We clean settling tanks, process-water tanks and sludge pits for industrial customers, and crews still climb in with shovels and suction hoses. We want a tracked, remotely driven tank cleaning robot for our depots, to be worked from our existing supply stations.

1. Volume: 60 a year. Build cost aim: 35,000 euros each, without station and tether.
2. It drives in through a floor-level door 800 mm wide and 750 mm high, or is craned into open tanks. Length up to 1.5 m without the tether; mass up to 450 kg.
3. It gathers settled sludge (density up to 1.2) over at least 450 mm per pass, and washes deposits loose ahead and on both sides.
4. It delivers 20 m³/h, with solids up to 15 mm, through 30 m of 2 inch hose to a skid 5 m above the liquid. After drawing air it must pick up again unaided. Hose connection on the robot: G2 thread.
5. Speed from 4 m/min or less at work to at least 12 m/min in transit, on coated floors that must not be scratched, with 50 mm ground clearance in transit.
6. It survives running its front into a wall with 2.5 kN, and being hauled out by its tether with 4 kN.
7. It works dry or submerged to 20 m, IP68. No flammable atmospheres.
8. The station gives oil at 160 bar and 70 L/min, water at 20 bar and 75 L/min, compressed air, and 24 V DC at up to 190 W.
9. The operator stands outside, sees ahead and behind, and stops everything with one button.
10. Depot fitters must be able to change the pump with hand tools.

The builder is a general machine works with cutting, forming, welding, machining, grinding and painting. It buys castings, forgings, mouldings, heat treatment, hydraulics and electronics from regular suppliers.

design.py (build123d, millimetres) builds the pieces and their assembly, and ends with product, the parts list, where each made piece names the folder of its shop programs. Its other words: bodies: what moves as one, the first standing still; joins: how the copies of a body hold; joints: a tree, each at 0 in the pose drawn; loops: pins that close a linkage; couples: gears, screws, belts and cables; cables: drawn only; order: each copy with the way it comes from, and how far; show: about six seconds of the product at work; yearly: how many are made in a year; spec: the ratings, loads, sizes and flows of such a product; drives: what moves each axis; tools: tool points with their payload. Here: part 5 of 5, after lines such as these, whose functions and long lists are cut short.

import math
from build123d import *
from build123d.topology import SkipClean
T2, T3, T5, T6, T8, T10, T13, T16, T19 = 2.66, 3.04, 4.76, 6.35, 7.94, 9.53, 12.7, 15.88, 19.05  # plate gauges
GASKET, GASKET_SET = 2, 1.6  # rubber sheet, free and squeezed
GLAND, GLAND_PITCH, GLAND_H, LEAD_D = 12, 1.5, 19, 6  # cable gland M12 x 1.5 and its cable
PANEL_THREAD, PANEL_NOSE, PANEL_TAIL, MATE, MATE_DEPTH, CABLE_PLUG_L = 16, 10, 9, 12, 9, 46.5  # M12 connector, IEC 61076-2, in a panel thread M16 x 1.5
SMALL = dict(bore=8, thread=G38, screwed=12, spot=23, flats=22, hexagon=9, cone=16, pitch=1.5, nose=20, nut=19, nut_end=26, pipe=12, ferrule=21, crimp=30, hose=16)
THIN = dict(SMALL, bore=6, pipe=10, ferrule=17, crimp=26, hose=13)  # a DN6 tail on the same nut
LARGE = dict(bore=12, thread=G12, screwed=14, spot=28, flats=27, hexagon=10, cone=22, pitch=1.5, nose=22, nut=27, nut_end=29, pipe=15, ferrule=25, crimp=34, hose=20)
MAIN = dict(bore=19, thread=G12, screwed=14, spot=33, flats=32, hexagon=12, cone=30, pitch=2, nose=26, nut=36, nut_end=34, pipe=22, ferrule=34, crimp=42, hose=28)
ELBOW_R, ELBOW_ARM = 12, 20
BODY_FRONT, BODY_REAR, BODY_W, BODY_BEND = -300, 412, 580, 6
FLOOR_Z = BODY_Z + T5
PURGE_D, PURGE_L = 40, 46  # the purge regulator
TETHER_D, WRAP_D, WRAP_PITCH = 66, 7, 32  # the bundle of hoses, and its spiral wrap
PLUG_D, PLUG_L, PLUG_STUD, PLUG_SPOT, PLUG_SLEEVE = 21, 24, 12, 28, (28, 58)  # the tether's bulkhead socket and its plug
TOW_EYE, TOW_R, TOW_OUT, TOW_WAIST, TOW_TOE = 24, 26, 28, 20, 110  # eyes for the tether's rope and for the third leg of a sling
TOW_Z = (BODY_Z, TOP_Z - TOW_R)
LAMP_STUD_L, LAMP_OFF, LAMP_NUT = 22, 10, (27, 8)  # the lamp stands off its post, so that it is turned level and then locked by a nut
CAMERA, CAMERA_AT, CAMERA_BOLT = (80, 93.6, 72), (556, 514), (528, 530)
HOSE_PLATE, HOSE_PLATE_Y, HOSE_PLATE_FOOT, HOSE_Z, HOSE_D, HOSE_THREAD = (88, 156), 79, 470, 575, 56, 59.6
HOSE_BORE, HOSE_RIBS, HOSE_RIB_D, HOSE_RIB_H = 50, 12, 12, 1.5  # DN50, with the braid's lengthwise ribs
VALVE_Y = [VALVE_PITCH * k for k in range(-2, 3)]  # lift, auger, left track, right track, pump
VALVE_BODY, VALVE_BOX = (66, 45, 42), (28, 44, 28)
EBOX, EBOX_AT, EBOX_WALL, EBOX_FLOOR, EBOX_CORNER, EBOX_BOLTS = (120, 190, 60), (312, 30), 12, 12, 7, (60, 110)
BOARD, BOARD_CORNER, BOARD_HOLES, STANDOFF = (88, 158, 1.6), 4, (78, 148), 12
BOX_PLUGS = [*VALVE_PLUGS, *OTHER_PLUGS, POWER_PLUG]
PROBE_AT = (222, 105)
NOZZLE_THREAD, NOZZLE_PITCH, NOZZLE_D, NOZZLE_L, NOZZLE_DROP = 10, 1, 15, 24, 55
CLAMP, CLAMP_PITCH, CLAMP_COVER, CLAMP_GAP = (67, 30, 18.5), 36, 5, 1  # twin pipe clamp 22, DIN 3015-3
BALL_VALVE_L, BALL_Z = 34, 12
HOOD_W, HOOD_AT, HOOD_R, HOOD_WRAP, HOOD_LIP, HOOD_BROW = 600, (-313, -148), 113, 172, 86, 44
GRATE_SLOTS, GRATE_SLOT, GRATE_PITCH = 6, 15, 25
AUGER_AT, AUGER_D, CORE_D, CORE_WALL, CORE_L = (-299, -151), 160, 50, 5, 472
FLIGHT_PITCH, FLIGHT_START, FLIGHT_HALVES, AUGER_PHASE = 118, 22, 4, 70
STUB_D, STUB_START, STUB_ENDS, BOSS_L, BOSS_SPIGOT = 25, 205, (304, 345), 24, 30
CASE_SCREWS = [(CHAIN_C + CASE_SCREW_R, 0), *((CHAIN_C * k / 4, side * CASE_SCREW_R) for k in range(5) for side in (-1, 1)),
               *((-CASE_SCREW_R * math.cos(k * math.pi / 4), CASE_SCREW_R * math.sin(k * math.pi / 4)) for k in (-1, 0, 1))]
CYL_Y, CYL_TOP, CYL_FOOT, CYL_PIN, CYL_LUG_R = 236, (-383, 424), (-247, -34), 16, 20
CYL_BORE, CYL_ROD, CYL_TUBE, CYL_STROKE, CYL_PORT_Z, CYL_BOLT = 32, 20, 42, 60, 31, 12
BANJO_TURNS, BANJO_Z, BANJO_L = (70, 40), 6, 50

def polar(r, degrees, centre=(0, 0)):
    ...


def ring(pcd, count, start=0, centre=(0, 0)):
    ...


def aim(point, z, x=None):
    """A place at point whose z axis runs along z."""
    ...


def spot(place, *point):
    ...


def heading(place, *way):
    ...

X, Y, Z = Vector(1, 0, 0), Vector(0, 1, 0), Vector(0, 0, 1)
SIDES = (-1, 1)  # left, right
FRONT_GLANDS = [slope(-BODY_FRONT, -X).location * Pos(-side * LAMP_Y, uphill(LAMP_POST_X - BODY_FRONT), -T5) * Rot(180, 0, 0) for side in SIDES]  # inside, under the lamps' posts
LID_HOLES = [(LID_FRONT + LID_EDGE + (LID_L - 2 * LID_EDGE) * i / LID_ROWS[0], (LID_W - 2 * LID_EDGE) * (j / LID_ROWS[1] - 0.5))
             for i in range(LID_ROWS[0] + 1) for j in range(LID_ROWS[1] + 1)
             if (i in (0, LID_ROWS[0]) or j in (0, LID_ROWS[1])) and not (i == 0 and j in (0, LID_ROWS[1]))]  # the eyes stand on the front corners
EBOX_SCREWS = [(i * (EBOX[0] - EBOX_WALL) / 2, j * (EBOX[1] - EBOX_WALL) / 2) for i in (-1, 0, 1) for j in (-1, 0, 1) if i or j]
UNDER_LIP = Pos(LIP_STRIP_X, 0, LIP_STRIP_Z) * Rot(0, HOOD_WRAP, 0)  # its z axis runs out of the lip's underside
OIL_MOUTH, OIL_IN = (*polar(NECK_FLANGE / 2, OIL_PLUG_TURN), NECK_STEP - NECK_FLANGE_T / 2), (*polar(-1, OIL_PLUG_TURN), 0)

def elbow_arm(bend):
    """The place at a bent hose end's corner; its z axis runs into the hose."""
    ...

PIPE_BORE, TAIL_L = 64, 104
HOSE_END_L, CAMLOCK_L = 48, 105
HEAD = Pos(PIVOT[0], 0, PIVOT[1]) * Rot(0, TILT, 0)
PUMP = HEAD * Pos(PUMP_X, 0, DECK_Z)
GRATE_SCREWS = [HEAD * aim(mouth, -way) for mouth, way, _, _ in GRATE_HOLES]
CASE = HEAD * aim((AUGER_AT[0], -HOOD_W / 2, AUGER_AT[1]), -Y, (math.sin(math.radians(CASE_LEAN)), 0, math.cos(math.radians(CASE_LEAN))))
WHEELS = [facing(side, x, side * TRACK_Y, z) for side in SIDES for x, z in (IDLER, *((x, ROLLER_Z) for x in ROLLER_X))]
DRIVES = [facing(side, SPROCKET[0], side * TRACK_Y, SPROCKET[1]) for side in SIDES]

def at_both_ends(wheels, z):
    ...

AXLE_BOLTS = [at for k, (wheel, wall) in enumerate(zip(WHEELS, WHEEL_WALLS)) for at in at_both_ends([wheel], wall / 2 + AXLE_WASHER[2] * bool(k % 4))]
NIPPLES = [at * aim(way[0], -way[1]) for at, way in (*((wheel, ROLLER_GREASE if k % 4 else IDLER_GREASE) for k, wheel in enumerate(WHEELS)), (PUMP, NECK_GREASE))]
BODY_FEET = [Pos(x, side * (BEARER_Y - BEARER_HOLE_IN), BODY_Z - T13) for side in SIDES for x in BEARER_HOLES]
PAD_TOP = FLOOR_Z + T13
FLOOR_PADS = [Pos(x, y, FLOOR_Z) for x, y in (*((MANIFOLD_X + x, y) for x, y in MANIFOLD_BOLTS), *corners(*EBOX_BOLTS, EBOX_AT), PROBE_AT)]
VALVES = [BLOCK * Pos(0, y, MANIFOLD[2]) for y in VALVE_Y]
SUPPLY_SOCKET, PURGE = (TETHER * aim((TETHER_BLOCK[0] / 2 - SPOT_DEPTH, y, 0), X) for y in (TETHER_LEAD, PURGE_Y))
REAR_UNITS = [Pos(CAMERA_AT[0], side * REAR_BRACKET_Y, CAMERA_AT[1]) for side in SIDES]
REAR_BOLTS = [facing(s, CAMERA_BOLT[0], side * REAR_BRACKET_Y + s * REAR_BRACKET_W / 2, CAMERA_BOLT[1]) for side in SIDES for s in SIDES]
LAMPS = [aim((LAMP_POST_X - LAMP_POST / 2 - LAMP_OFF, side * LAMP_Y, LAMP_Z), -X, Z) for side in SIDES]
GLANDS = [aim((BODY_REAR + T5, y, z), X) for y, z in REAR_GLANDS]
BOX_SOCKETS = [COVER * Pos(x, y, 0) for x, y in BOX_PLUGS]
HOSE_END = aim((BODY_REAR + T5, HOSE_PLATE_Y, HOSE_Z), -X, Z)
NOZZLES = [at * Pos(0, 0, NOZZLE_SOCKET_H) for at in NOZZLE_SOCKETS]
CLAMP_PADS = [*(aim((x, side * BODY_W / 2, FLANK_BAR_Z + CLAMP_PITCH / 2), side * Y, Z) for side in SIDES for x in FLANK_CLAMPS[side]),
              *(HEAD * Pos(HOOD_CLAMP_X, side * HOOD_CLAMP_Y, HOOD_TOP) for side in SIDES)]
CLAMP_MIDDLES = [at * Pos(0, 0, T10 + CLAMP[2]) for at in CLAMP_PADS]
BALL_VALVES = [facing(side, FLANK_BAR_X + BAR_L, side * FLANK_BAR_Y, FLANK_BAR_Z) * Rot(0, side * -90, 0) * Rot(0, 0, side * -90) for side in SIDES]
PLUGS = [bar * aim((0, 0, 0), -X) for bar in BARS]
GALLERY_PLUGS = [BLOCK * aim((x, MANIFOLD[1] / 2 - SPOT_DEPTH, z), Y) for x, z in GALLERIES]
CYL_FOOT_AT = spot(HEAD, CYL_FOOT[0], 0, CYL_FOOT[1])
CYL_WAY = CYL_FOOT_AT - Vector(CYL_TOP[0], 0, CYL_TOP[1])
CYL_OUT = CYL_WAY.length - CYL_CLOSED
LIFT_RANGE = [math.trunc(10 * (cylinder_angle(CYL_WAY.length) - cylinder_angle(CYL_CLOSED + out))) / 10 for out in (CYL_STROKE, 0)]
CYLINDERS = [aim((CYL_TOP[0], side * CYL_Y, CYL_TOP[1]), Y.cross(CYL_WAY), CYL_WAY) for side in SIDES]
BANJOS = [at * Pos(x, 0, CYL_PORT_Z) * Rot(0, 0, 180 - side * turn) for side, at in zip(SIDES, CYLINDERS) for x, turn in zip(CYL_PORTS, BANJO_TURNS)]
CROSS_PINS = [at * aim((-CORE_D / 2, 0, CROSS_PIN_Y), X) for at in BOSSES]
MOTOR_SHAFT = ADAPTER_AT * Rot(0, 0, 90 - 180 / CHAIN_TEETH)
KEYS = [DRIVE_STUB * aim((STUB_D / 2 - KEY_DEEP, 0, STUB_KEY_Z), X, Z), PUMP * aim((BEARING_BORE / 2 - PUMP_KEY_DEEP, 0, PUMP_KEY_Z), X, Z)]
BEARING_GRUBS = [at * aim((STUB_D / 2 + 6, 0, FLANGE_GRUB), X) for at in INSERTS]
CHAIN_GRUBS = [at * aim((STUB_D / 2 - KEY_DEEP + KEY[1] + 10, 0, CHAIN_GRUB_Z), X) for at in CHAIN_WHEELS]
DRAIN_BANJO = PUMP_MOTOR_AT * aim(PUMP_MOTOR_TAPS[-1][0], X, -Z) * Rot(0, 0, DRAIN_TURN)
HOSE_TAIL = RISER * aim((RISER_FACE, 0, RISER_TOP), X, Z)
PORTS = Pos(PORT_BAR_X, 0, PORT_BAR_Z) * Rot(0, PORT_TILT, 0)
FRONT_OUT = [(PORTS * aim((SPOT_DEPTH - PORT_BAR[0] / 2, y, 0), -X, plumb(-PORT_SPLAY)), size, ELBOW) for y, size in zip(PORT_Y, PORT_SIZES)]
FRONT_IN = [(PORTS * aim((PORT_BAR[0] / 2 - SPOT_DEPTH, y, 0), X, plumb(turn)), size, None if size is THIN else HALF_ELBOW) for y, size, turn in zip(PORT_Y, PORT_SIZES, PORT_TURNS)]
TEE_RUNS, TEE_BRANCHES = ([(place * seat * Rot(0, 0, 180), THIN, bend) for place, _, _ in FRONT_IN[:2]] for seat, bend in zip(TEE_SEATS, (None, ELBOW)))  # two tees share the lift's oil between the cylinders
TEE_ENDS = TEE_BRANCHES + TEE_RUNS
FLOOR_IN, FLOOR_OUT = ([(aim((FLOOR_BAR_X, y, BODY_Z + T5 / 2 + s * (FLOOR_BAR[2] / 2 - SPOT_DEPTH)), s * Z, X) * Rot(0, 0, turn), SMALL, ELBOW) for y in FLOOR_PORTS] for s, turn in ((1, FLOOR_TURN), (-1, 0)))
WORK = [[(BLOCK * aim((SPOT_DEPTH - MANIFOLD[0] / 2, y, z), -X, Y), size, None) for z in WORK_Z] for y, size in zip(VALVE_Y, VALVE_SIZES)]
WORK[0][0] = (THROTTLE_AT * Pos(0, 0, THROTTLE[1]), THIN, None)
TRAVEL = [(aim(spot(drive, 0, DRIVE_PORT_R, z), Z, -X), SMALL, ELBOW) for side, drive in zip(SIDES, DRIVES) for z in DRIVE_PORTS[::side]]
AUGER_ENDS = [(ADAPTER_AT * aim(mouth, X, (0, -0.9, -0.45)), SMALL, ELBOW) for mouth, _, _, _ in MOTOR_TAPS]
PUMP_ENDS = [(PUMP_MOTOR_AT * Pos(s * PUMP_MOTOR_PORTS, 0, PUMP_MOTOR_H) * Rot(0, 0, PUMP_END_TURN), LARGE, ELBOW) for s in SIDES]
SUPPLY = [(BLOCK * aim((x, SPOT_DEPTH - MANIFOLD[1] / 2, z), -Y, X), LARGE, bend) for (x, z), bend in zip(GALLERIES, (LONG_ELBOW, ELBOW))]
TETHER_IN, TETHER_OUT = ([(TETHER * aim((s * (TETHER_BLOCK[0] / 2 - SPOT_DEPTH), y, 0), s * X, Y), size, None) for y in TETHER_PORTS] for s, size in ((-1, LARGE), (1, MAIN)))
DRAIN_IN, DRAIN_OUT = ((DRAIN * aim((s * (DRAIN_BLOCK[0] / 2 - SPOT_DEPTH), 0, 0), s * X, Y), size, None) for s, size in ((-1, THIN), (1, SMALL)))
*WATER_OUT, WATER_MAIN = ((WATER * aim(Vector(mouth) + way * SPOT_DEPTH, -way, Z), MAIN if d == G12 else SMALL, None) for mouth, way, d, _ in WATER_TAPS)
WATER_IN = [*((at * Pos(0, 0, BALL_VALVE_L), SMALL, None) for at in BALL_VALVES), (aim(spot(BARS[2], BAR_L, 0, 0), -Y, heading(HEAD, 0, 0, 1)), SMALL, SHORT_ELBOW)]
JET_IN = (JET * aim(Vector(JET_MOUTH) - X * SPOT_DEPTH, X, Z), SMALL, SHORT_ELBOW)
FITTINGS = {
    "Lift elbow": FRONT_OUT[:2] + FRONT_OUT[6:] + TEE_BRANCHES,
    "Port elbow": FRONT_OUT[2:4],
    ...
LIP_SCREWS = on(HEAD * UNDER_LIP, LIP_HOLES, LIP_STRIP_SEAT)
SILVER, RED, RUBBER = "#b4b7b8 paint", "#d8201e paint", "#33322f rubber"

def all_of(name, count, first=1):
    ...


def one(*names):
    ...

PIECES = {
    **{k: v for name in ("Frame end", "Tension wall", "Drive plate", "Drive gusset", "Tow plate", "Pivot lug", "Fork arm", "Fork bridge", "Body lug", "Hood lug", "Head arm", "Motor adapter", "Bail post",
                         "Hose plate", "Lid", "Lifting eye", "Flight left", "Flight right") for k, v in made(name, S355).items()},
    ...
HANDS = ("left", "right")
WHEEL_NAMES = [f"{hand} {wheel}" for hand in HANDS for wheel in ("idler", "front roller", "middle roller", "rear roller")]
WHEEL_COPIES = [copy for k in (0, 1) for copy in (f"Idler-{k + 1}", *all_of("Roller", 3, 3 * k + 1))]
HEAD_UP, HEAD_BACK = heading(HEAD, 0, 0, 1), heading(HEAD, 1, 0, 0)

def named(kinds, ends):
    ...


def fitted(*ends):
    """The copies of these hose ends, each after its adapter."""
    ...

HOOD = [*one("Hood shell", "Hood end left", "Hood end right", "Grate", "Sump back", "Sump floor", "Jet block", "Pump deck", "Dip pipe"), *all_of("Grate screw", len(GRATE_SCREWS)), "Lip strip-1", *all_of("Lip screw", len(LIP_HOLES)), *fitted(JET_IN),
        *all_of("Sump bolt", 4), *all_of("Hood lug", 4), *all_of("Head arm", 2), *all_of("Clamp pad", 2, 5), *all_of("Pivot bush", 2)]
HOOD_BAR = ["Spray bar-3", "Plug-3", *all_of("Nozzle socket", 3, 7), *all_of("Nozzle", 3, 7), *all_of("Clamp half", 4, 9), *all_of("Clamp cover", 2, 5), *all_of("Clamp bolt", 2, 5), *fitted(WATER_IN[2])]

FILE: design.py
AUGER_DRIVE = [*one("Motor adapter", "Auger motor", "Chain", "Case gasket", "Case flange", "Case rim", "Case face"), *all_of("Flange bearing housing", 2), *all_of("Flange screw", 4), *all_of("Flange bolt", 4),
               *all_of("Flange nut", 4), *(copy for part in ("screw", "washer", "nut") for copy in all_of(f"Adapter {part}", 4)), *all_of("Motor screw", 4), *all_of("Case screw", len(CASE_SCREWS)), *fitted(*AUGER_ENDS)]
PUMP_CASE = [*one("Volute", "Pump gasket", "Wear plate", "Pump neck", "Neck O-ring", "Bail", "Seal seat", "Oil seal", "Oil plug", "Grease relief", "Outer spacer", "Top spacer", "Motor gasket", "Pump motor", "Outlet socket", "Riser nipple", "Riser elbow", "Discharge tail"), *all_of("Wear plate screw", 4),
             *all_of("Pump bolt", 4), *all_of("Neck screw", 4), *all_of("Eye bolt", 2), *all_of("Bail post", 2), *all_of("Bail screw", 2), *all_of("Pump bearing outer", 2), *all_of("Pump motor screw", 4), "Grease nipple-9", "Banjo-5", *fitted(*PUMP_ENDS)]
BODIES = {
    "frame": all_of("Cross tube", 2),
    **{f"{hand} sprocket": [f"Travel drive hub-{k + 1}", f"Track sprocket-{k + 1}", *all_of("Sprocket screw", 6, 6 * k + 1)] for k, hand in enumerate(HANDS)},
    **{name: [WHEEL_COPIES[k], f"Grease nipple-{k + 1}", *all_of("Wheel bearing outer", 2, 2 * k + 1), *all_of("Wheel seal", 2, 2 * k + 1)] for k, name in enumerate(WHEEL_NAMES)},
    "head": HOOD + HOOD_BAR + AUGER_DRIVE + PUMP_CASE + [copy for part in ("sleeve", "bolt", "nut") for copy in all_of(f"Cylinder {part}", 2, 3)],
    "auger": [*one("Auger tube", "Auger drive stub", "Auger stub", "Auger key", "Chain sprocket", "Sprocket set screw"), *all_of("Auger boss", 2), *all_of("Flight left", FLIGHT_HALVES), *all_of("Flight right", FLIGHT_HALVES),
              *all_of("Cross pin", 2), *all_of("Flange bearing ring", 2), *all_of("Bearing set screw", 2)],
    "auger motor": ["Auger motor shaft-1", "Chain sprocket-2", "Sprocket set screw-2"],
    "impeller": [*one("Pump shaft", "Shaft O-ring", "Inner spacer", "Seal sleeve", "Seal head", "Impeller key", "Impeller", "Impeller washer", "Impeller nut", "Pump motor shaft"), *all_of("Pump bearing inner", 2)],
    **{f"{hand} barrel": [f"Cylinder barrel-{k + 1}", *all_of("Banjo", 2, 2 * k + 1)] for k, hand in enumerate(HANDS)},
    **{f"{hand} rod": [f"Cylinder rod-{k + 1}"] for k, hand in enumerate(HANDS)},
    **{f"{hand} water valve": [f"Ball valve lever-{k + 1}"] for k, hand in enumerate(HANDS)},
}


def join(how, first, *others):
    return [[first, other, how] for other in others]


def track_joins(k):
    front, rear, n = f"Track frame front-{k + 1}", f"Track frame rear-{k + 1}", k + 1
    return [*join("weld", front, rear, "Cross tube-1", f"Tension wall-{n}", *all_of("Fork rail", 2, 2 * k + 1)), *join("weld", rear, "Cross tube-2", f"Frame end-{n}", f"Drive plate-{n}"),
            *join("weld", f"Drive gusset-{n}", f"Drive plate-{n}", "Cross tube-2"),
            *join("weld", f"Bearer-{n}", *all_of("Cross tube", 2)), *join("weld", f"Fork bridge-{n}", *all_of("Fork arm", 2, 2 * k + 1))]


# Screws without a lock nut are set with threadlocker, which also seals the threads that pass into the volute and the chain case.
# Plugs, nozzles and the faces under the motor adapter, the auger motor and the left flange bearing get sealant. The chain case is packed with grease,
# the wheels are greased until it comes out at both collars, and the pump's bearings until it leaves the relief. The pump's oil bath takes 17 mL.
JOINS = [
    *track_joins(0), *track_joins(1),
    *join("weld", "Cross tube-1", *all_of("Pivot lug", 4)),
    *(j for k, wheel in enumerate(WHEEL_COPIES) for j in join("press", wheel, *all_of("Wheel bearing outer", 2, 2 * k + 1), *all_of("Wheel seal", 2, 2 * k + 1))),
    *join("weld", "Body tub-1", *one("Body front", "Body rear", "Body rim", "Floor bar", "Drain block", "Tow plate", "Vent pipe"), *all_of("Body foot", len(BODY_FEET)), *all_of("Floor pad", len(FLOOR_PADS)), *all_of("Clamp pad", 4)),
    *join("weld", "Body front-1", *one("Body rim", "Port bar"), *all_of("Body lug", 4), *all_of("Lamp post", 2)),
    *join("weld", "Body rear-1", *one("Body rim", "Tether block", "Water block", "Tow plate", "Hose plate"), *all_of("Rear bracket", 2)),
    *(j for k in range(3) for j in join("clamp", f"Spray bar-{k + 1}", *all_of("Clamp half", 4, 4 * k + 1))),
    *(j for k in range(3) for j in join("weld", f"Spray bar-{k + 1}", *all_of("Nozzle socket", 3, 3 * k + 1))),
    *join("weld", "Vent pipe-1", "Vent valve-1"),
    *join("weld", "Lid-1", *all_of("Lifting eye", 2)),
    *join("rests", "Remote base-1", "Lid-1"),
    *join("weld", "Hood shell-1", *one("Hood end left", "Hood end right", "Pump deck"), *all_of("Hood lug", 4), *all_of("Head arm", 2), *all_of("Clamp pad", 2, 5)),
    *join("weld", "Pump deck-1", *one("Dip pipe", "Sump back")),
    *join("weld", "Sump floor-1", "Jet block-1"),
    *(j for k in (1, 2) for j in (*join("weld", f"Head arm-{k}", *one("Sump back", "Pump deck")), *join("press", f"Pivot bush-{k}", f"Head arm-{k}"), *join("snap", f"Pivot circlip-{k}", f"Pivot pin-{k}"))),
    *join("weld", "Auger tube-1", *all_of("Auger boss", 2), *all_of("Flight left", FLIGHT_HALVES), *all_of("Flight right", FLIGHT_HALVES)),
    *(j for hand in HANDS for k in range(1, FLIGHT_HALVES) for j in join("weld", f"Flight {hand}-{k}", f"Flight {hand}-{k + 1}")),
    *(j for k in (1, 2) for j in join("press", f"Cross pin-{k}", f"Auger boss-{k}")),
    *join("weld", "Case rim-1", *one("Case flange", "Case face")),
    *join("weld", "Pump neck-1", *all_of("Bail post", 2)),
    *join("weld", "Outlet socket-1", "Volute-1"),
    *join("press", "Pump neck-1", *one("Seal seat", "Oil seal")),
    *join("press", "Seal head-1", "Seal sleeve-1"),
]


def hinge(name, carrier, place, axis=None, **more):
    return {"name": name, "type": "hinge", "on": carrier, "moves": name, "at": list(place.position), "axis": list(axis or heading(place, 0, 0, 1)), **more}


JOINTS = [
    *(hinge(f"{hand} sprocket", "frame", at, -Y) for hand, at in zip(HANDS, DRIVES)),
    *(hinge(name, "frame", at, -Y) for name, at in zip(WHEEL_NAMES, WHEELS)),
    {**hinge("lift", "frame", HEAD, Y, range=LIFT_RANGE), "moves": "head"},
    hinge("auger motor", "head", MOTOR_SHAFT, Y),
    hinge("auger", "head", CASE, Y),  # its front rises, and both flights feed toward the grate
    hinge("impeller", "head", PUMP, -HEAD_UP),
    *(hinge(f"{hand} barrel", "frame", at, Y) for hand, at in zip(HANDS, CYLINDERS)),
    *({**hinge(f"{hand} rod", f"{hand} barrel", at, CYL_WAY.normalized(), range=[-CYL_OUT, CYL_STROKE - CYL_OUT]), "type": "slide"} for hand, at in zip(HANDS, CYLINDERS)),
    *(hinge(f"{hand} water valve", "frame", at * Pos(0, 0, BALL_Z), heading(at, 0, -1, 0), range=[0, 90], holds_by=[f"Ball valve lever-{k + 1}", f"Ball valve-{k + 1}"]) for k, (hand, at) in enumerate(zip(HANDS, BALL_VALVES))),
]
LOOPS = [{"between": [f"{hand} rod", "head"], "at": list(CYL_FOOT_AT + side * CYL_Y * Y), "axis": list(Y)} for hand, side in zip(HANDS, SIDES)]
COUPLES = [
    *({"follows": name, "drive": f"{HANDS[k // 4]} sprocket", "between": [WHEEL_COPIES[k], f"Track sprocket-{k // 4 + 1}"], "belt": f"Track belt-{k // 4 + 1}"} for k, name in enumerate(WHEEL_NAMES)),
    {"follows": "auger", "drive": "auger motor", "between": ["Chain sprocket-1", "Chain sprocket-2"], "belt": "Chain-1"},
]

# Rated at 140 bar across the motor, peak at the station's 160 bar, after losses.
#   Tracks: 288 cm3 a turn and 0.72 m of travel; 1.2 to 6 L/min give 3 to 15 m/min.
#   Lift: two rings of 490 mm2 on a lever of 132 at least; 1.4 L/min. Going down, 1 L/min leaves through the throttle at 40 bar, against 20 from the head's weight.
#   Auger: 7.5 L/min give 60 r/min, through the chain at 1:1.
#   Pump: the valve's full 42 L/min give 2850 r/min, a tip speed of 21 m/s and about 25 m of head at shut-off. In shallow sludge it is slowed to what the grate lets in.
DRIVES_LIST = [
    *({"joint": f"{hand} sprocket", "by": [f"Travel drive case-{k + 1}", f"Travel drive hub-{k + 1}"], "rated": 500, "peak": 570, "speed": 125} for k, hand in enumerate(HANDS)),
    {"joint": "lift", "by": one("Cylinder barrel", "Cylinder rod"), "rated": 1800, "peak": 2050, "speed": 9},
    {"joint": "auger motor", "by": one("Auger motor", "Auger motor shaft"), "rated": 220, "peak": 250, "speed": 360},
    {"joint": "impeller", "by": one("Pump motor", "Pump motor shaft"), "rated": 26, "peak": 30, "speed": 17100},
]


# ---------------------------------------------------------------- order of assembly
def put(names, way=None, travel=0):
    return {"put": [names] if isinstance(names, str) else names, **({"from": list(way), "travel": travel} if way else {})}


def put_along(names, *moves):
    return {"put": [names] if isinstance(names, str) else names, "path": [list(move) for move in moves]}


def under_lid(name, place):
    """A fitting inside the body: it comes down through the opening, across to its port, and is screwed in."""
    out = heading(place, 0, 0, 20)
    way_in = Vector(0, 0, FLOOR_Z + 60) - place.position - out
    return put_along(name, out, (way_in.X - 40, 0, 0), (0, way_in.Y, way_in.Z), 220 * Z)


def each(name, places, travel, first=1):
    """Copies that go in along their own axes, those that are parallel in one step."""
    steps = {}
    for k, place in enumerate(places):
        way = heading(place, 0, 0, 1)
        steps.setdefault(tuple(round(v, 3) + 0 for v in way), put([], way, travel))["put"].append(f"{name}-{first + k}")
    return list(steps.values())


def screw_in(ends, inside=False):
    """All adapters go in first, with a socket spanner; then the swivel nuts go on them, the large ones first."""
    ends = sorted(ends, key=lambda end: -end[1]["bore"])
    return [under_lid(fitted(end)[k], end[0]) if inside else put(fitted(end)[k], heading(end[0], 0, 0, 1), 20) for k in (0, 1) for end in ends]


def group(name, steps, way=None, travel=0):
    return [{"group": name, "steps": steps}, put("@" + name, way, travel)]


def wheel_steps(k):
    kind, n = WHEEL_COPIES[k].split("-")
    steps = [put(WHEEL_COPIES[k]), *each("Grease nipple", NIPPLES[k:k + 1], 10, k + 1), put(f"{kind} axle-{n}", Y, 140)]
    for end, place in enumerate(at_both_ends([WHEELS[k]], 0), 1):
        way = heading(place, 0, 0, 1)
        steps += [put([f"Wheel bearing {part}-{2 * k + end}" for part in ("inner", "outer")], way, 60), put(f"Wheel seal-{2 * k + end}", way, 50),
                  *group(f"sleeve {2 * k + end}", [put(f"{kind} sleeve-{2 * int(n) - 2 + end}"), {"put": [f"Sleeve O-ring-{2 * k + end}"], "in_place": "opened"}], way, 50)]
    return steps


def axle_bolts(k):
    washers = each("Axle washer", AXLE_BOLTS[2 * k:2 * k + 2], 10, 2 * (k - k // 4) - 1) if k % 4 else []
    return washers + each("Axle bolt", AXLE_BOLTS[2 * k:2 * k + 2], 30, 2 * k + 1)


def frame_steps(k):
    n, out = k + 1, SIDES[k] * Y
    return [put(f"Track frame front-{n}", out, 60), put(f"Track frame rear-{n}", out, 60), put(f"Frame end-{n}", X, 40), put(f"Tension wall-{n}", -Z, 150),
            put(all_of("Fork rail", 2, 2 * k + 1), -Z, 60), put(f"Drive plate-{n}", -out, 40), put(f"Drive gusset-{n}", Z, 80), put(f"Bearer-{n}", Z, 40)]


def track_steps(k):
    n, out = k + 1, SIDES[k] * Y
    fork = [put(f"Fork bridge-{n}"), put(f"Fork arm-{2 * k + 1}", -Y, 30), put(f"Fork arm-{2 * k + 2}", Y, 30), put([f"Tensioner plunger-{n}", f"Tensioner barrel-{n}"], X, 30),
            *group(WHEEL_NAMES[4 * k], wheel_steps(4 * k), -X, 160), *axle_bolts(4 * k)]
    steps = [*group(f"{HANDS[k]} fork", fork, -X, 400), put_along(f"Tension nut-{n}", 25 * X, -130 * Z)]
    for wheel in range(4 * k + 1, 4 * k + 4):
        steps += [*group(WHEEL_NAMES[wheel], wheel_steps(wheel), -Z, 110), *axle_bolts(wheel)]
    return [*steps, put([f"Travel drive case-{n}", f"Travel drive hub-{n}"], out, 290), put_along(all_of("Drive screw", 6, 6 * k + 1), -152 * out, 200 * X), put(f"Track sprocket-{n}", out, 100),
            put(all_of("Sprocket screw", 6, 6 * k + 1), out, 35), *screw_in(TRAVEL[2 * k:2 * k + 2]),
            {"put": [f"Track belt-{n}"], "in_place": "wound"}]  # with the idler drawn back the belt has 53 of slack; its horns take 45 over the nose, then 40 over the idler


def bar_steps(k):
    """A spray bar gets its sockets, plug and nozzles, and is laid in its two clamps."""
    way, clamps = heading(CLAMP_PADS[2 * k], 0, 0, 1), (2 * k + 1, 2 * k + 2)
    bar = [put(f"Spray bar-{k + 1}"), *each("Plug", PLUGS[k:k + 1], 15, k + 1), *(step for name in ("Nozzle socket", "Nozzle") for step in each(name, NOZZLES[3 * k:3 * k + 3], 15, 3 * k + 1))]
    if k < 2:
        bar.append(put([f"Ball valve-{k + 1}", f"Ball valve lever-{k + 1}"], X, 20))
    return [put([f"Clamp half-{2 * n - 1}" for n in clamps], way, 30), *group(f"spray bar {k + 1}", bar + screw_in(WATER_IN[k:k + 1]), way, 40), put([f"Clamp half-{2 * n}" for n in clamps], way, 30),
            put([f"Clamp cover-{n}" for n in clamps], way, 30), put([f"Clamp bolt-{n}" for n in clamps], way, 60)]


def lift_steps(k):
    n, out, eyes = k + 1, SIDES[k] * Y, (k + 1, k + 3)
    cylinder = [put([f"Cylinder barrel-{n}", f"Cylinder rod-{n}"]), put([f"Cylinder sleeve-{eye}" for eye in eyes], out, 30)]
    return [put_along(f"Pivot pin-{n}", -55 * out, 60 * X, -300 * Z), put(f"Pivot circlip-{n}", out, 12), put(all_of("Pivot set screw", 2, 2 * k + 1), -X, 20),
            *group(f"{HANDS[k]} cylinder", cylinder, heading(CYLINDERS[k], 0, 0, 1), 400),
            *(step for eye in eyes for step in (put_along(f"Cylinder bolt-{eye}", -65 * out, 350 * Z), put_along(f"Cylinder nut-{eye}", 18 * out, 350 * Z))), *each("Banjo", BANJOS[2 * k:2 * k + 2], 15, 2 * k + 1)]


def lamp_steps(k, name):
    """The lead hangs free and turns with the lamp while that is screwed in, set level and locked; then the gland is slid up the lead."""
    lamp = [put(one(name, f"{name} panel", f"{name} lenses")), put(f"Lamp nut-{k + 1}", X, 25), {"put": [f"Lamp O-ring-{k + 1}"], "in_place": "opened"}]
    return [*group(name.lower(), lamp, -X, 20), under_lid(f"Cable gland-{k + 3}", FRONT_GLANDS[k])]


def flange_bearing(k):
    return put([f"Flange bearing housing-{k + 1}", f"Flange bearing ring-{k + 1}"], -SIDES[k] * Y, 15)


BODY_STEPS = [
    put("Body tub-1"), put("Body front-1", -X, 150), put("Body rear-1", X, 40), put(all_of("Floor pad", len(FLOOR_PADS)), Z, 200), put("Body rim-1", Z, 40), put(all_of("Body foot", len(BODY_FEET)), -Z, 30),
    put("Port bar-1", heading(PORTS, -1, 0, 0), 90), put(one("Floor bar", "Drain block"), -Z, 40), put("Tether block-1", X, 40), put(all_of("Body lug", 4), -X, 30), put(all_of("Lamp post", 2), Z, 40), put("Vent pipe-1", Z, 30), put("Vent valve-1", Z, 30),
    put(all_of("Rear bracket", 2), X, 40), put(one("Hose plate", "Water block", "Tow plate"), X, 120), *each("Clamp pad", CLAMP_PADS[:4], 30), *lamp_steps(0, "Lamp"), *lamp_steps(1, "Front camera"),
    *screw_in([*FRONT_OUT, *FLOOR_OUT, DRAIN_IN]), *screw_in(FLOOR_IN + FRONT_IN + TETHER_IN, inside=True),
    *(under_lid(name, end[0]) for name, end in zip(named(FITTINGS, TEE_ENDS), TEE_ENDS)), put(all_of("Cable gland", 2), X, 150),
    put("Leak probe-1", Z, 200), put("Probe screw-1", Z, 200),
]
MANIFOLD_STEPS = [put("Manifold-1"), *each("Gallery plug", GALLERY_PLUGS, 15), *screw_in([end for pair in WORK for end in pair])]
VALVE_STEPS = [put([*all_of("Proportional valve", 3), *one("Lift valve", "Pump valve")], Z, 100), put(all_of("Valve screw", 20), Z, 60)]  # once all hose nuts are tight
BOX_STEPS = [
    put("Electrical box-1", Z, 200), put(all_of("Sealing washer", 4), Z, 60), put(all_of("Box screw", 4), Z, 60), put(all_of("Standoff", 4), Z, 60), put("Driver board-1", Z, 50), put(all_of("Board screw", 4), Z, 40), put("Box gasket-1", Z, 30),
    *group("box cover", [put("Box cover-1"), put([*all_of("Box socket", len(BOX_PLUGS) - 1), "Power socket-1"], -Z, 15)], Z, 150), put(all_of("Cover screw", len(EBOX_SCREWS)), Z, 30),
]
HOOD_STEPS = [
    put("Hood shell-1"), put("Hood end left-1", -Y, 30), put("Hood end right-1", Y, 30), put(all_of("Hood lug", 4), HEAD_UP + HEAD_BACK, 60), put(all_of("Head arm", 2), HEAD_BACK, 120),
    put("Sump back-1", -HEAD_UP, 200), {"group": "deck", "steps": [put("Pump deck-1"), put("Dip pipe-1", -HEAD_UP, 30)]}, put_along("@deck", heading(HEAD, -16, 0, 34), 160 * HEAD_UP),
    put(all_of("Clamp pad", 2, 5), HEAD_UP, 30), put("Pivot bush-1", -Y, 25), put("Pivot bush-2", Y, 25), put("Grate-1", -HEAD_BACK, 220), *each("Grate screw", GRATE_SCREWS, 25),
    put("Lip strip-1", heading(HEAD * UNDER_LIP, 0, 0, 1), 30), *each("Lip screw", LIP_SCREWS, 25),
]
AUGER_STEPS = [
    put("Auger tube-1"), *(put(f"Auger boss-{k + 1}", side * Y, 50) for k, side in enumerate(SIDES)),
    *(put(f"Flight {hand}-{k + 1}", side * Y, CORE_L / 2 + BOSS_L) for hand, side in zip(HANDS, SIDES) for k in range(FLIGHT_HALVES)),
]
PUMP_STEPS = [
    put("Pump neck-1"), put(all_of("Bail post", 2), HEAD_UP, 30), put("Seal seat-1", -HEAD_UP, 25), put("Oil seal-1", HEAD_UP, 70),
    *group("pump shaft", [put("Pump shaft-1"), put(["Pump bearing inner-2", "Pump bearing outer-2"], -HEAD_UP, 130), put("Inner spacer-1", -HEAD_UP, 110), put("Outer spacer-1", -HEAD_UP, 110),
                          put(["Pump bearing inner-1", "Pump bearing outer-1"], -HEAD_UP, 100), {"put": one("Shaft O-ring"), "in_place": "opened"}, put("Seal sleeve-1", -HEAD_UP, 100)], HEAD_UP, 150),
    put("Top spacer-1", HEAD_UP, 40), *each("Grease nipple", NIPPLES[-1:], 10, len(NIPPLES)), put("Grease relief-1", HEAD_BACK, 10),
    {"put": one("Neck O-ring"), "in_place": "opened"},  # the O-rings are stretched into their grooves
    put("Seal head-1", -HEAD_UP, 70), put("Impeller key-1", HEAD_BACK, 15), put("Impeller-1", -HEAD_UP, 60),
    put("Impeller washer-1", -HEAD_UP, 30), put("Impeller nut-1", -HEAD_UP, 30), put("Oil plug-1", -heading(PUMP, *OIL_IN), 15),
]
HEAD_STEPS = [
    *HOOD_STEPS, flange_bearing(0), put_along(all_of("Flange screw", 4), 45 * Y, -220 * HEAD_BACK), flange_bearing(1), put(all_of("Flange bolt", 4), Y, 40), put(all_of("Flange nut", 4), -Y, 20),
    *group("auger", AUGER_STEPS, -HEAD_BACK, 220), put("Auger drive stub-1", -Y, 110), put("Auger stub-1", Y, 110),
    *each("Cross pin", CROSS_PINS, 55), *each("Bearing set screw", BEARING_GRUBS, 10), put_along("Auger key-1", heading(KEYS[0], 0, 0, 5), -50 * Y),
]
DRIVE_STEPS = [
    put("Motor adapter-1", HEAD_UP, 140), put(all_of("Adapter screw", 4), -Y, 40), *(put_along(all_of(f"Adapter {part}", 4), 22 * Y, 300 * HEAD_UP) for part in ("washer", "nut")),
    put_along(one("Auger motor", "Auger motor shaft"), 130 * Y, 300 * Z), put_along("Motor screw-1", 30 * Y, 200 * HEAD_UP), put(all_of("Motor screw", 3, 2), Y, 220), *screw_in(AUGER_ENDS),
    put(all_of("Chain sprocket", 2), -Y, 40), *each("Sprocket set screw", CHAIN_GRUBS, 15),
    {"put": one("Chain"), "in_place": "wound"},  # closed with its connecting link
    put("Case gasket-1", -Y, 60),
    *group("chain case", [put("Case flange-1"), put("Case rim-1", -Y, 20), put("Case face-1", -Y, 20)], -Y, 60), put(all_of("Case screw", len(CASE_SCREWS)), -Y, 60),
    put("Pump gasket-1", HEAD_UP, 330), *group("volute", [put("Volute-1"), put("Outlet socket-1", HEAD_UP, 30), put("Wear plate-1", HEAD_UP, 80), put(all_of("Wear plate screw", 4), HEAD_UP, 80)], HEAD_UP, 330),
    put_along(all_of("Pump bolt", 4), -215 * HEAD_UP, 160 * HEAD_BACK), {"group": "sump floor", "steps": [put("Sump floor-1"), put("Jet block-1", HEAD_UP, 30), *screw_in([JET_IN])]},
    put_along("@sump floor", -3 * HEAD_UP, 220 * HEAD_BACK), put(all_of("Sump bolt", 4), -HEAD_UP, 20),
    *group("pump neck", PUMP_STEPS, HEAD_UP, 330), put([*all_of("Neck screw", 4), *all_of("Eye bolt", 2)], HEAD_UP, 260), put("Bail-1", HEAD_UP, 200), put_along(all_of("Bail screw", 2), 22 * Y, 200 * HEAD_UP),
    put("Motor gasket-1", HEAD_UP, 200), put(one("Pump motor", "Pump motor shaft"), HEAD_UP, 200), put(all_of("Pump motor screw", 4), HEAD_UP, 120), *screw_in(PUMP_ENDS), put("Banjo-5", HEAD_BACK, 15),
    put("Riser nipple-1", HEAD_UP, 30), put("Riser elbow-1", HEAD_UP, 30), put("Discharge tail-1", HEAD_BACK, 30), *bar_steps(2),
]
ORDER = [
    put(all_of("Cross tube", 2)), *frame_steps(0), *frame_steps(1), put(all_of("Pivot lug", 4), -X, 150), *track_steps(0), *track_steps(1),
    *group("body", BODY_STEPS, Z, 100), put(all_of("Body screw", len(BODY_FEET)), -Z, 25),
    *group("valve block", MANIFOLD_STEPS, Z, 200), put(all_of("Manifold screw", 4), Z, 100), *screw_in(SUPPLY[::-1], inside=True), *VALVE_STEPS, *BOX_STEPS,
    put(one("Supply socket", "Purge regulator"), X, 20), *screw_in([*TETHER_OUT, DRAIN_OUT, *WATER_OUT, WATER_MAIN]), put("Supply plug-1", X, 25), put(one("Camera", "Rear lamp"), X, 60), *each("Rear bolt", REAR_BOLTS, 20),
    *bar_steps(0), *bar_steps(1),
    put([*all_of("Box plug", len(BOX_PLUGS) - 1), "Power plug-1"], Z, 120),  # each is screwed to its lead once that has passed the wall
    *group("head", HEAD_STEPS, -X, 400), *lift_steps(0), *lift_steps(1), *DRIVE_STEPS,
    put("Lid gasket-1", Z, 30), *group("lid", [put("Lid-1"), put(all_of("Lifting eye", 2), Z, 20)], Z, 20), put(all_of("Lid screw", len(LID_HOLES)), Z, 25),
    put("Discharge end-1", -X, 40), put("Camlock adapter-1", X, 30), put(one("Remote base", "Remote top", "Remote guard", "Remote grip", "Stop button"), Z, 60),
]


# ---------------------------------------------------------------- hoses and leads
def mouth(end, body="frame"):
    place, size, bend = end
    if bend:
        return port(place * elbow_arm(bend), 0, 0, ELBOW_ARM + size["crimp"], body=body)
    return port(place, 0, 0, size["nut_end"] + size["crimp"], body=body)


def port(place, *point, way=(0, 0, 1), body="frame"):
    return body, spot(place, *point), heading(place, *way)


def line(d, finish, start, end, *way):
    """From the mouth start to the mouth end. Points on the way that lie ahead of the body's lugs move with the head."""
    stations = [p if isinstance(p[0], str) else ("head" if p[0] < CYL_TOP[0] else "frame", p) for p in way]
    return {"d": d, "finish": finish, "through": [[body, *(list(v) for v in rest)] for body, *rest in (start, *stations, (*end[:2], -end[2]))]}


def hose(d, start, end, *way):
    return line(d, RUBBER, start, end, *way)


def lead(start, k, *way):
    """A lead that ends in plug k on the box's cover."""
    return line(LEAD_D, "black rubber", start, port(BOX_SOCKETS[k], 0, 0, PANEL_NOSE + CABLE_PLUG_L), *way)


def pigtail(k):
    """From socket k to its plug on the board, with a loop that lets the cover be lifted and unplugged."""
    at, inward = BOX_SOCKETS[k], -math.copysign(1, BOX_PLUGS[k][0])
    loop = [spot(at, inward * x, y, -PLUG_DROP / 2 - z) for x, y, z in ((12, 6, 2), (28, 10, 2), (38, 0, 0), (28, -10, -3), (12, -6, -3))]
    return line(3, "grey plastic", port(at, 0, 0, -PANEL_TAIL, way=(0, 0, -1)), port(at, 0, 0, -PLUG_DROP), *(tuple(point) for point in loop))


def from_tether(d, finish, start, turn, *way):
    """A line that leaves the end of the bundle, where it lies against the wrap at this angle."""
    return line(d, finish, start, port(TETHER_END, *polar((TETHER_D - d) / 2, turn), 0, way=(0, 0, -1)), *way)


def slurry_line(d, across=(0, 0)):
    """The slurry hose, or one of the ribs that run along it, this far from its middle."""
    start, end = port(HOSE_TAIL, *across, TAIL_L, body="head"), port(HOSE_END, across[0], -across[1], HOSE_END_L)
    middles = [spot(HOSE_TAIL, 0, 0, TAIL_L), *map(Vector, SLURRY_WAY), spot(HOSE_END, 0, 0, HOSE_END_L)]
    ways = [(b - a).normalized() + (c - b).normalized() for a, b, c in zip(middles, middles[1:], middles[2:])]
    return line(d, "#b0a89c paint", start, end, *(tuple(spot(aim(at, way, way.cross(Z).cross(way)), *across, 0)) for at, way in zip(SLURRY_WAY, ways)))


def tether_wrap():
    turns = TETHER_WAY.length / WRAP_PITCH
    count = round(6 * turns)
    places = (aim(TETHER_WAY @ (k / count), TETHER_WAY % (k / count), (TETHER_WAY % (k / count)).cross(X)) for k in range(count + 1))
    return {"d": WRAP_D, "finish": "black plastic", "through": [["frame", list(spot(at, *polar(TETHER_D / 2, 60 * k), 0))] for k, at in enumerate(places)]}


PLUG_DROP = GASKET_SET + EBOX[2] - EBOX_FLOOR - STANDOFF - BOARD[2] - 4  # from the cover's underside into the board's plugs
SLURRY_WAY = [(-263, 101, 554), (-204, 93, 567), (-114, 115, 580), (-48, 159, 577), (19, 190, 568), (96, 192, 560), (167, 161, 558), (224, 114, 565), (294, 84, 574)]
TETHER_END = aim((715, -178, 225), (0.45, -0.2, -1), (1, 0, 0.45))
TETHER_WAY = Spline(TETHER_END.position, (775, -187, 115), (850, -125, 48), (905, -10, (TETHER_D + WRAP_D) / 2), tangents=(heading(TETHER_END, 0, 0, 1), (0.3, 1, 0)))
BANJO_MOUTHS = [port(at, BANJO_L, 0, BANJO_Z, way=(1, 0, 0), body=f"{HANDS[k // 2]} barrel") for k, at in enumerate(BANJOS)]
DRAIN_MOUTH = port(DRAIN_BANJO, BANJO_L, 0, BANJO_Z, way=(1, 0, 0), body="head")
DN6, DN8, DN12, DN19 = (size["hose"] for size in (THIN, SMALL, LARGE, MAIN))
CLAMP_EYES = [port(at, CLAMP_PITCH / 2, s * CLAMP[1] / 2 * heading(at, 0, 1, 0).X, 0, way=(0, -heading(at, 0, 1, 0).X, 0)) for at in CLAMP_MIDDLES[1::-1] for s in (1, -1)]


def rear_lead(k, plug, *way):
    start = port(REAR_UNITS[k], -CAMERA[0] / 2, 0, -20, way=(-1, 0, 0))
    return lead(start, plug, *(port(GLANDS[k], 0, 0, z, way=(0, 0, -1)) for z in (GLAND_H, -8)), *way)


def lamp_lead(k, plug, *way):
    return lead(port(LAMPS[k], 0, 0, -LAMP_STUD_L, way=(-2, 0, -1)), plug, *(port(FRONT_GLANDS[k], 0, 0, z) for z in (-6, GLAND_H)), *way)

# Supply rails. The station (22 kW, 160 bar, 70 L/min, pressure-compensated; not drawn) sends oil, wash water, air and 24 V DC down the 30 m tether.
#   24 V, 8 A at most: supply socket > power plug > J1 > fuse F1 (10 A) on the driver board. Each pole has three contacts and three cores of 2.5 mm2: the loop's 0.14 ohm
#        leave 22.9 V at full load, against the 21.6 that the coils need. The stop button on the transmitter opens the station's
#        contactor, which takes away oil and 24 V, and all spools spring to their centres. The rope on the tow plate takes the tether's drag, and hauls the robot out.
#   5 V, 0.1 A: from the board's step-down converter, for the controller, the RS-485 link (J13) and the leak probe (J6).
#   Valve coils, 1.25 A each, one of a pair at a time: MOSFETs Q1 to Q10, plugs J7 to J11 (lift, auger, left track, right track, pump), a 2 A fuse and one lead a valve.
#        Shunts R41 to R44 measure the current of the four proportional valves, and the pulse width holds it whatever the rail and the coil's heat.
#   Lamps, 0.5 A, 0.5 A and 0.4 A: MOSFET Q11, plugs J3, J4 and J5. Cameras, 0.13 A each: J4 in front, J2 behind; each has a video pair in the tether (J13).
#        Each of these four outlets has a 1 A fuse.
#   Oil, 63 L/min at most: tether block > manifold > valve > two hoses to each motor, and to each cylinder. Closed ports hold the tracks and the head; the pump runs
#        down freely. The pump motor's leakage, 0.5 L/min, goes to the tank by a line of its own: drain block > DN8 in the tether. Its shaft seal sees 7 bar, not the return's pressure.
#        All hoses are compact wire braid for 210 bar (ISO 11237, R17), which may bend to 50 (DN6), 55 (DN8), 90 (DN12) and 120 (DN19).
#   Water, 65 L/min: water block > three spray bars and the priming jet; the bars on the flanks have a ball valve.
#   Air: purge regulator > body > vent valve. It keeps the body dry and 0.05 bar over the liquid outside, down to 30 m; if the air fails, the non-return valve keeps that pressure in.
#   Slurry: a ribbed hose in a braid, 772 long. Its ends lie 768 apart with the head down and 657 with the head up; its bow takes up the difference, on a radius of about 175.
CABLES = [
    slurry_line(HOSE_D),
    *(slurry_line(HOSE_RIB_D, across) for across in ring(HOSE_D + 2 * HOSE_RIB_H - HOSE_RIB_D, HOSE_RIBS)),
    line(TETHER_D, "black rubber", port(TETHER_END, 0, 0, 0), ("frame", TETHER_WAY @ 1, -(TETHER_WAY % 1)), *(tuple(TETHER_WAY @ (k / 5)) for k in range(1, 5))),
    tether_wrap(),
    from_tether(DN19, RUBBER, mouth(TETHER_OUT[0]), 120, (627, -204, 328)),
    from_tether(DN19, RUBBER, mouth(TETHER_OUT[1]), 240, (670, -163, 292)),
    from_tether(DN19, RUBBER, mouth(WATER_MAIN), 0, (657, -144, 400), (704, -156, 344)),
    from_tether(DN8, RUBBER, mouth(DRAIN_OUT), 300, (586, -57, 323), (690, -107, 303)),
    from_tether(16, "black rubber", port(SUPPLY_SOCKET, 0, 0, PLUG_SLEEVE[1]), 60, (590, -142, 367), (685, -188, 320)),
    from_tether(10, "blue plastic", port(PURGE, 0, 0, PURGE_L), 189, (569, -98, 335), (644, -127, 275)),
    from_tether(8, "steel", port(Pos(BODY_REAR + T5, 0, TOW_Z[0]), TOW_OUT + TOW_EYE / 2 - 5, T10 / 2, 0, way=(0, -1, 0)), 169, (455, -14, 329), (490, -42, 334), (635, -162, 266)),
    # water
    hose(DN8, mouth(WATER_OUT[0]), mouth(WATER_IN[2], "head"), (432, -282, 419), (375, -316, 414), *CLAMP_EYES, (-190, -318, 430), (-310, -312, 520), (-440, -305, 580), (-620, -328, 530)),
    hose(DN8, mouth(WATER_OUT[1]), mouth(WATER_IN[0]), (487, -269, 408), (464, -306, 385)),
    hose(DN8, mouth(WATER_OUT[2]), mouth(WATER_IN[1]), (455, 21, 417), (492, 189, 390), (486, 284, 379)),
    hose(DN8, mouth(WATER_OUT[3]), mouth(JET_IN, "head"), (479, 8, 382), (453, 26, 317), (373, 21, 268), (100, 13, 231), (-170, 13, 229), (-288, 5, 192)),
    # oil, in and under the body
    *(hose(DN12, mouth(a), mouth(b)) for a, b in zip(TETHER_IN, SUPPLY)),
    hose(DN6, mouth(WORK[0][0]), mouth(TEE_BRANCHES[0]), (-44, -110, 411)),
    hose(DN6, mouth(WORK[0][1]), mouth(TEE_BRANCHES[1]), (-31, -92, 392)),
    hose(DN6, mouth(TEE_RUNS[0]), mouth(FRONT_IN[7]), (-20, -89, 462), (9, -1, 465), (-40, 97, 466)),
    hose(DN6, mouth(TEE_RUNS[1]), mouth(FRONT_IN[6]), (-42, -66, 464), (-18, -1, 462), (-51, 63, 466)),
    hose(DN8, mouth(WORK[1][1]), mouth(FRONT_IN[2]), (-18, -53, 373), (-78, -62, 397)),
    hose(DN8, mouth(WORK[1][0]), mouth(FRONT_IN[3]), (-23, -44, 402), (-84, -36, 408)),
    hose(DN8, mouth(WORK[2][1]), mouth(FLOOR_IN[0]), (-5, -12, 371), (-47, -35, 382)),
    hose(DN8, mouth(WORK[2][0]), mouth(FLOOR_IN[1])),
    hose(DN8, mouth(WORK[3][1]), mouth(FLOOR_IN[2]), (2, 43, 371), (-44, 35, 383)),
    hose(DN8, mouth(WORK[3][0]), mouth(FLOOR_IN[3]), (1, 52, 399), (-44, 60, 392)),
    hose(DN12, mouth(WORK[4][0]), mouth(FRONT_IN[4]), (-24, 87, 403), (-78, 65, 411)),
    hose(DN12, mouth(WORK[4][1]), mouth(FRONT_IN[5]), (-20, 93, 373), (-78, 86, 398)),
    *(hose(DN8, mouth(a), mouth(b)) for a, b in zip(FLOOR_OUT, TRAVEL)),
    # oil, to the head; each cylinder is fed from the far end of the port bar, which gives its hoses room to bend
    hose(DN6, mouth(FRONT_OUT[0]), BANJO_MOUTHS[3], (-316, -147, 368), (-310, -69, 328), (-321, 17, 346), (-351, 89, 383), ("right barrel", (-407, 147, 414))),
    hose(DN6, mouth(FRONT_OUT[1]), BANJO_MOUTHS[2], (-313, -115, 380), (-309, -55, 343), (-313, 9, 363), (-326, 81, 398), (-374, 129, 438)),
    hose(DN6, mouth(FRONT_OUT[6]), BANJO_MOUTHS[0], (-321, 37, 401), (-332, -7, 361), (-357, -58, 351), (-378, -101, 381), ("left barrel", (-400, -136, 430))),
    hose(DN6, mouth(FRONT_OUT[7]), BANJO_MOUTHS[1], (-330, 56, 396), (-332, 0, 348), (-342, -75, 336), (-358, -145, 368), ("left barrel", (-412, -173, 416))),
    hose(DN8, mouth(FRONT_OUT[2]), mouth(AUGER_ENDS[1], "head"), (-334, -113, 410), (-375, -143, 399), (-427, -154, 419), (-475, -149, 443)),
    hose(DN8, mouth(FRONT_OUT[3]), mouth(AUGER_ENDS[0], "head"), (-337, -65, 405), (-380, -84, 385), (-433, -113, 403), (-475, -118, 438)),
    hose(DN12, mouth(FRONT_OUT[4]), mouth(PUMP_ENDS[0], "head"), (-336, -63, 382), (-378, -135, 361), (-424, -195, 404), (-456, -198, 490), (-459, -139, 552)),
    hose(DN12, mouth(FRONT_OUT[5]), mouth(PUMP_ENDS[1], "head"), (-325, -26, 374), (-330, -116, 352), (-348, -187, 399), ("head", (-380, -198, 482)), (-403, -141, 546)),
    hose(DN6, DRAIN_MOUTH, mouth(DRAIN_IN), ("head", (-383, 45, 379)), ("head", (-342, 39, 324)), (-292, 23, 279), (-234, 7, 247), (-150, -6, 230), (100, -11, 263)),
    # leads
    *(lead(port(at, VALVE_BOX[0] / 2, 0, VALVE_BODY[2] + VALVE_BOX[2] / 2, way=(1, 0, 0)), k, (254, (VALVE_Y[k] + 5 * BOX_SOCKETS[k].position.Y) / 6, 494)) for k, at in enumerate(VALVES)),
    *(lead(port(SUPPLY_SOCKET, 0, 0, -PLUG_STUD, way=(0, 0, -1)), k, (390, -124, 375), *way) for k, way in ((5, [(353, -97, 467), (347, -46, 490)]), (11, [(339, -101, 465), (319, -52, 490)]))),
    rear_lead(0, 6, (366, -124, 482), (352, -34, 497)),
    lamp_lead(0, 7, (-197, -209, 438), (173, -158, 457), (276, -81, 483), (326, -11, 497)),
    lamp_lead(1, 8, (-197, 210, 438), (184, 176, 458), (279, 121, 484), (323, 67, 497)),
    rear_lead(1, 9, (369, 146, 486), (350, 88, 494)),
    lead(port(Pos(*PROBE_AT, PAD_TOP), 11, 0, 7, way=(1, 1, 0)), 10, (259, 143, 370), (294, 149, 465), (329, 110, 495)),
    *(pigtail(k) for k in range(len(BOX_PLUGS))),
]

product = {
    "name": "Tracked tank cleaning robot",
    "yearly": 60,
    "pieces": PIECES,
    "bodies": BODIES,
    "joins": JOINS,
    "joints": JOINTS,
    "loops": LOOPS,
    "couples": COUPLES,
    "drives": DRIVES_LIST,
    "tools": [{"on": "Hood shell-1", "at": list(spot(HEAD, AUGER_AT[0], 0, AUGER_AT[1])), "payload_kg": 15}],  # a hood full of sludge
    "cables": CABLES,
    "order": ORDER,
    "show": [
        {"move": {"lift": LIFT_RANGE[1]}, "seconds": 1},
        {"move": {"left sprocket": 180, "right sprocket": 180}, "seconds": 1.5},
        {"move": {"lift": -8.3, "auger motor": 180, "impeller": 720}, "seconds": 1.5},
        {"move": {"left sprocket": 420, "right sprocket": 420, "auger motor": 1080, "impeller": 3600}, "seconds": 2.5, "steady": True},
    ],
    "spec": {
        "grams": 350000,
        "size": [1350, None, 650],
        "volts": 24,
        "watts": 190,
        "ip": 68,
        "mates": [["Discharge end-1", "G2"]],
        "loads": [{"on": "Hood shell-1", "newtons": 2500, "way": [1, 0, 0]}, {"on": "Tow plate-1", "newtons": 4000, "way": [1, 0, 0], "at": [BODY_REAR + T5 + TOW_OUT, 0, TOW_Z[0]]},
                  {"joint": "auger", "newton_metres": 220}, {"joint": "impeller", "newton_metres": 26},
                  {"in": "Manifold-1", "bar": 160}, {"in": "Volute-1", "bar": 3}, {"in": "Spray bar-3", "bar": 20}],
        "flows": [
            {"of": "water", "bar": 3, "in": list(spot(HEAD, HOOD_AT[0] + HOOD_R - T5 / 2, GRATE_PITCH / 2, HOOD_AT[1])), "out": list(spot(HOSE_TAIL, 0, 0, TAIL_L - 5)), "bore": 15},
            {"of": "water", "bar": 20, "in": list(spot(BALL_VALVES[0], 0, 0, BALL_VALVE_L + 30)), "out": list(spot(NOZZLES[0], 0, 0, NOZZLE_L - 2)), "open": {"left water valve": 90}, "shut": {"left water valve": 0}, "bore": 1.2},
        ],
    },
}
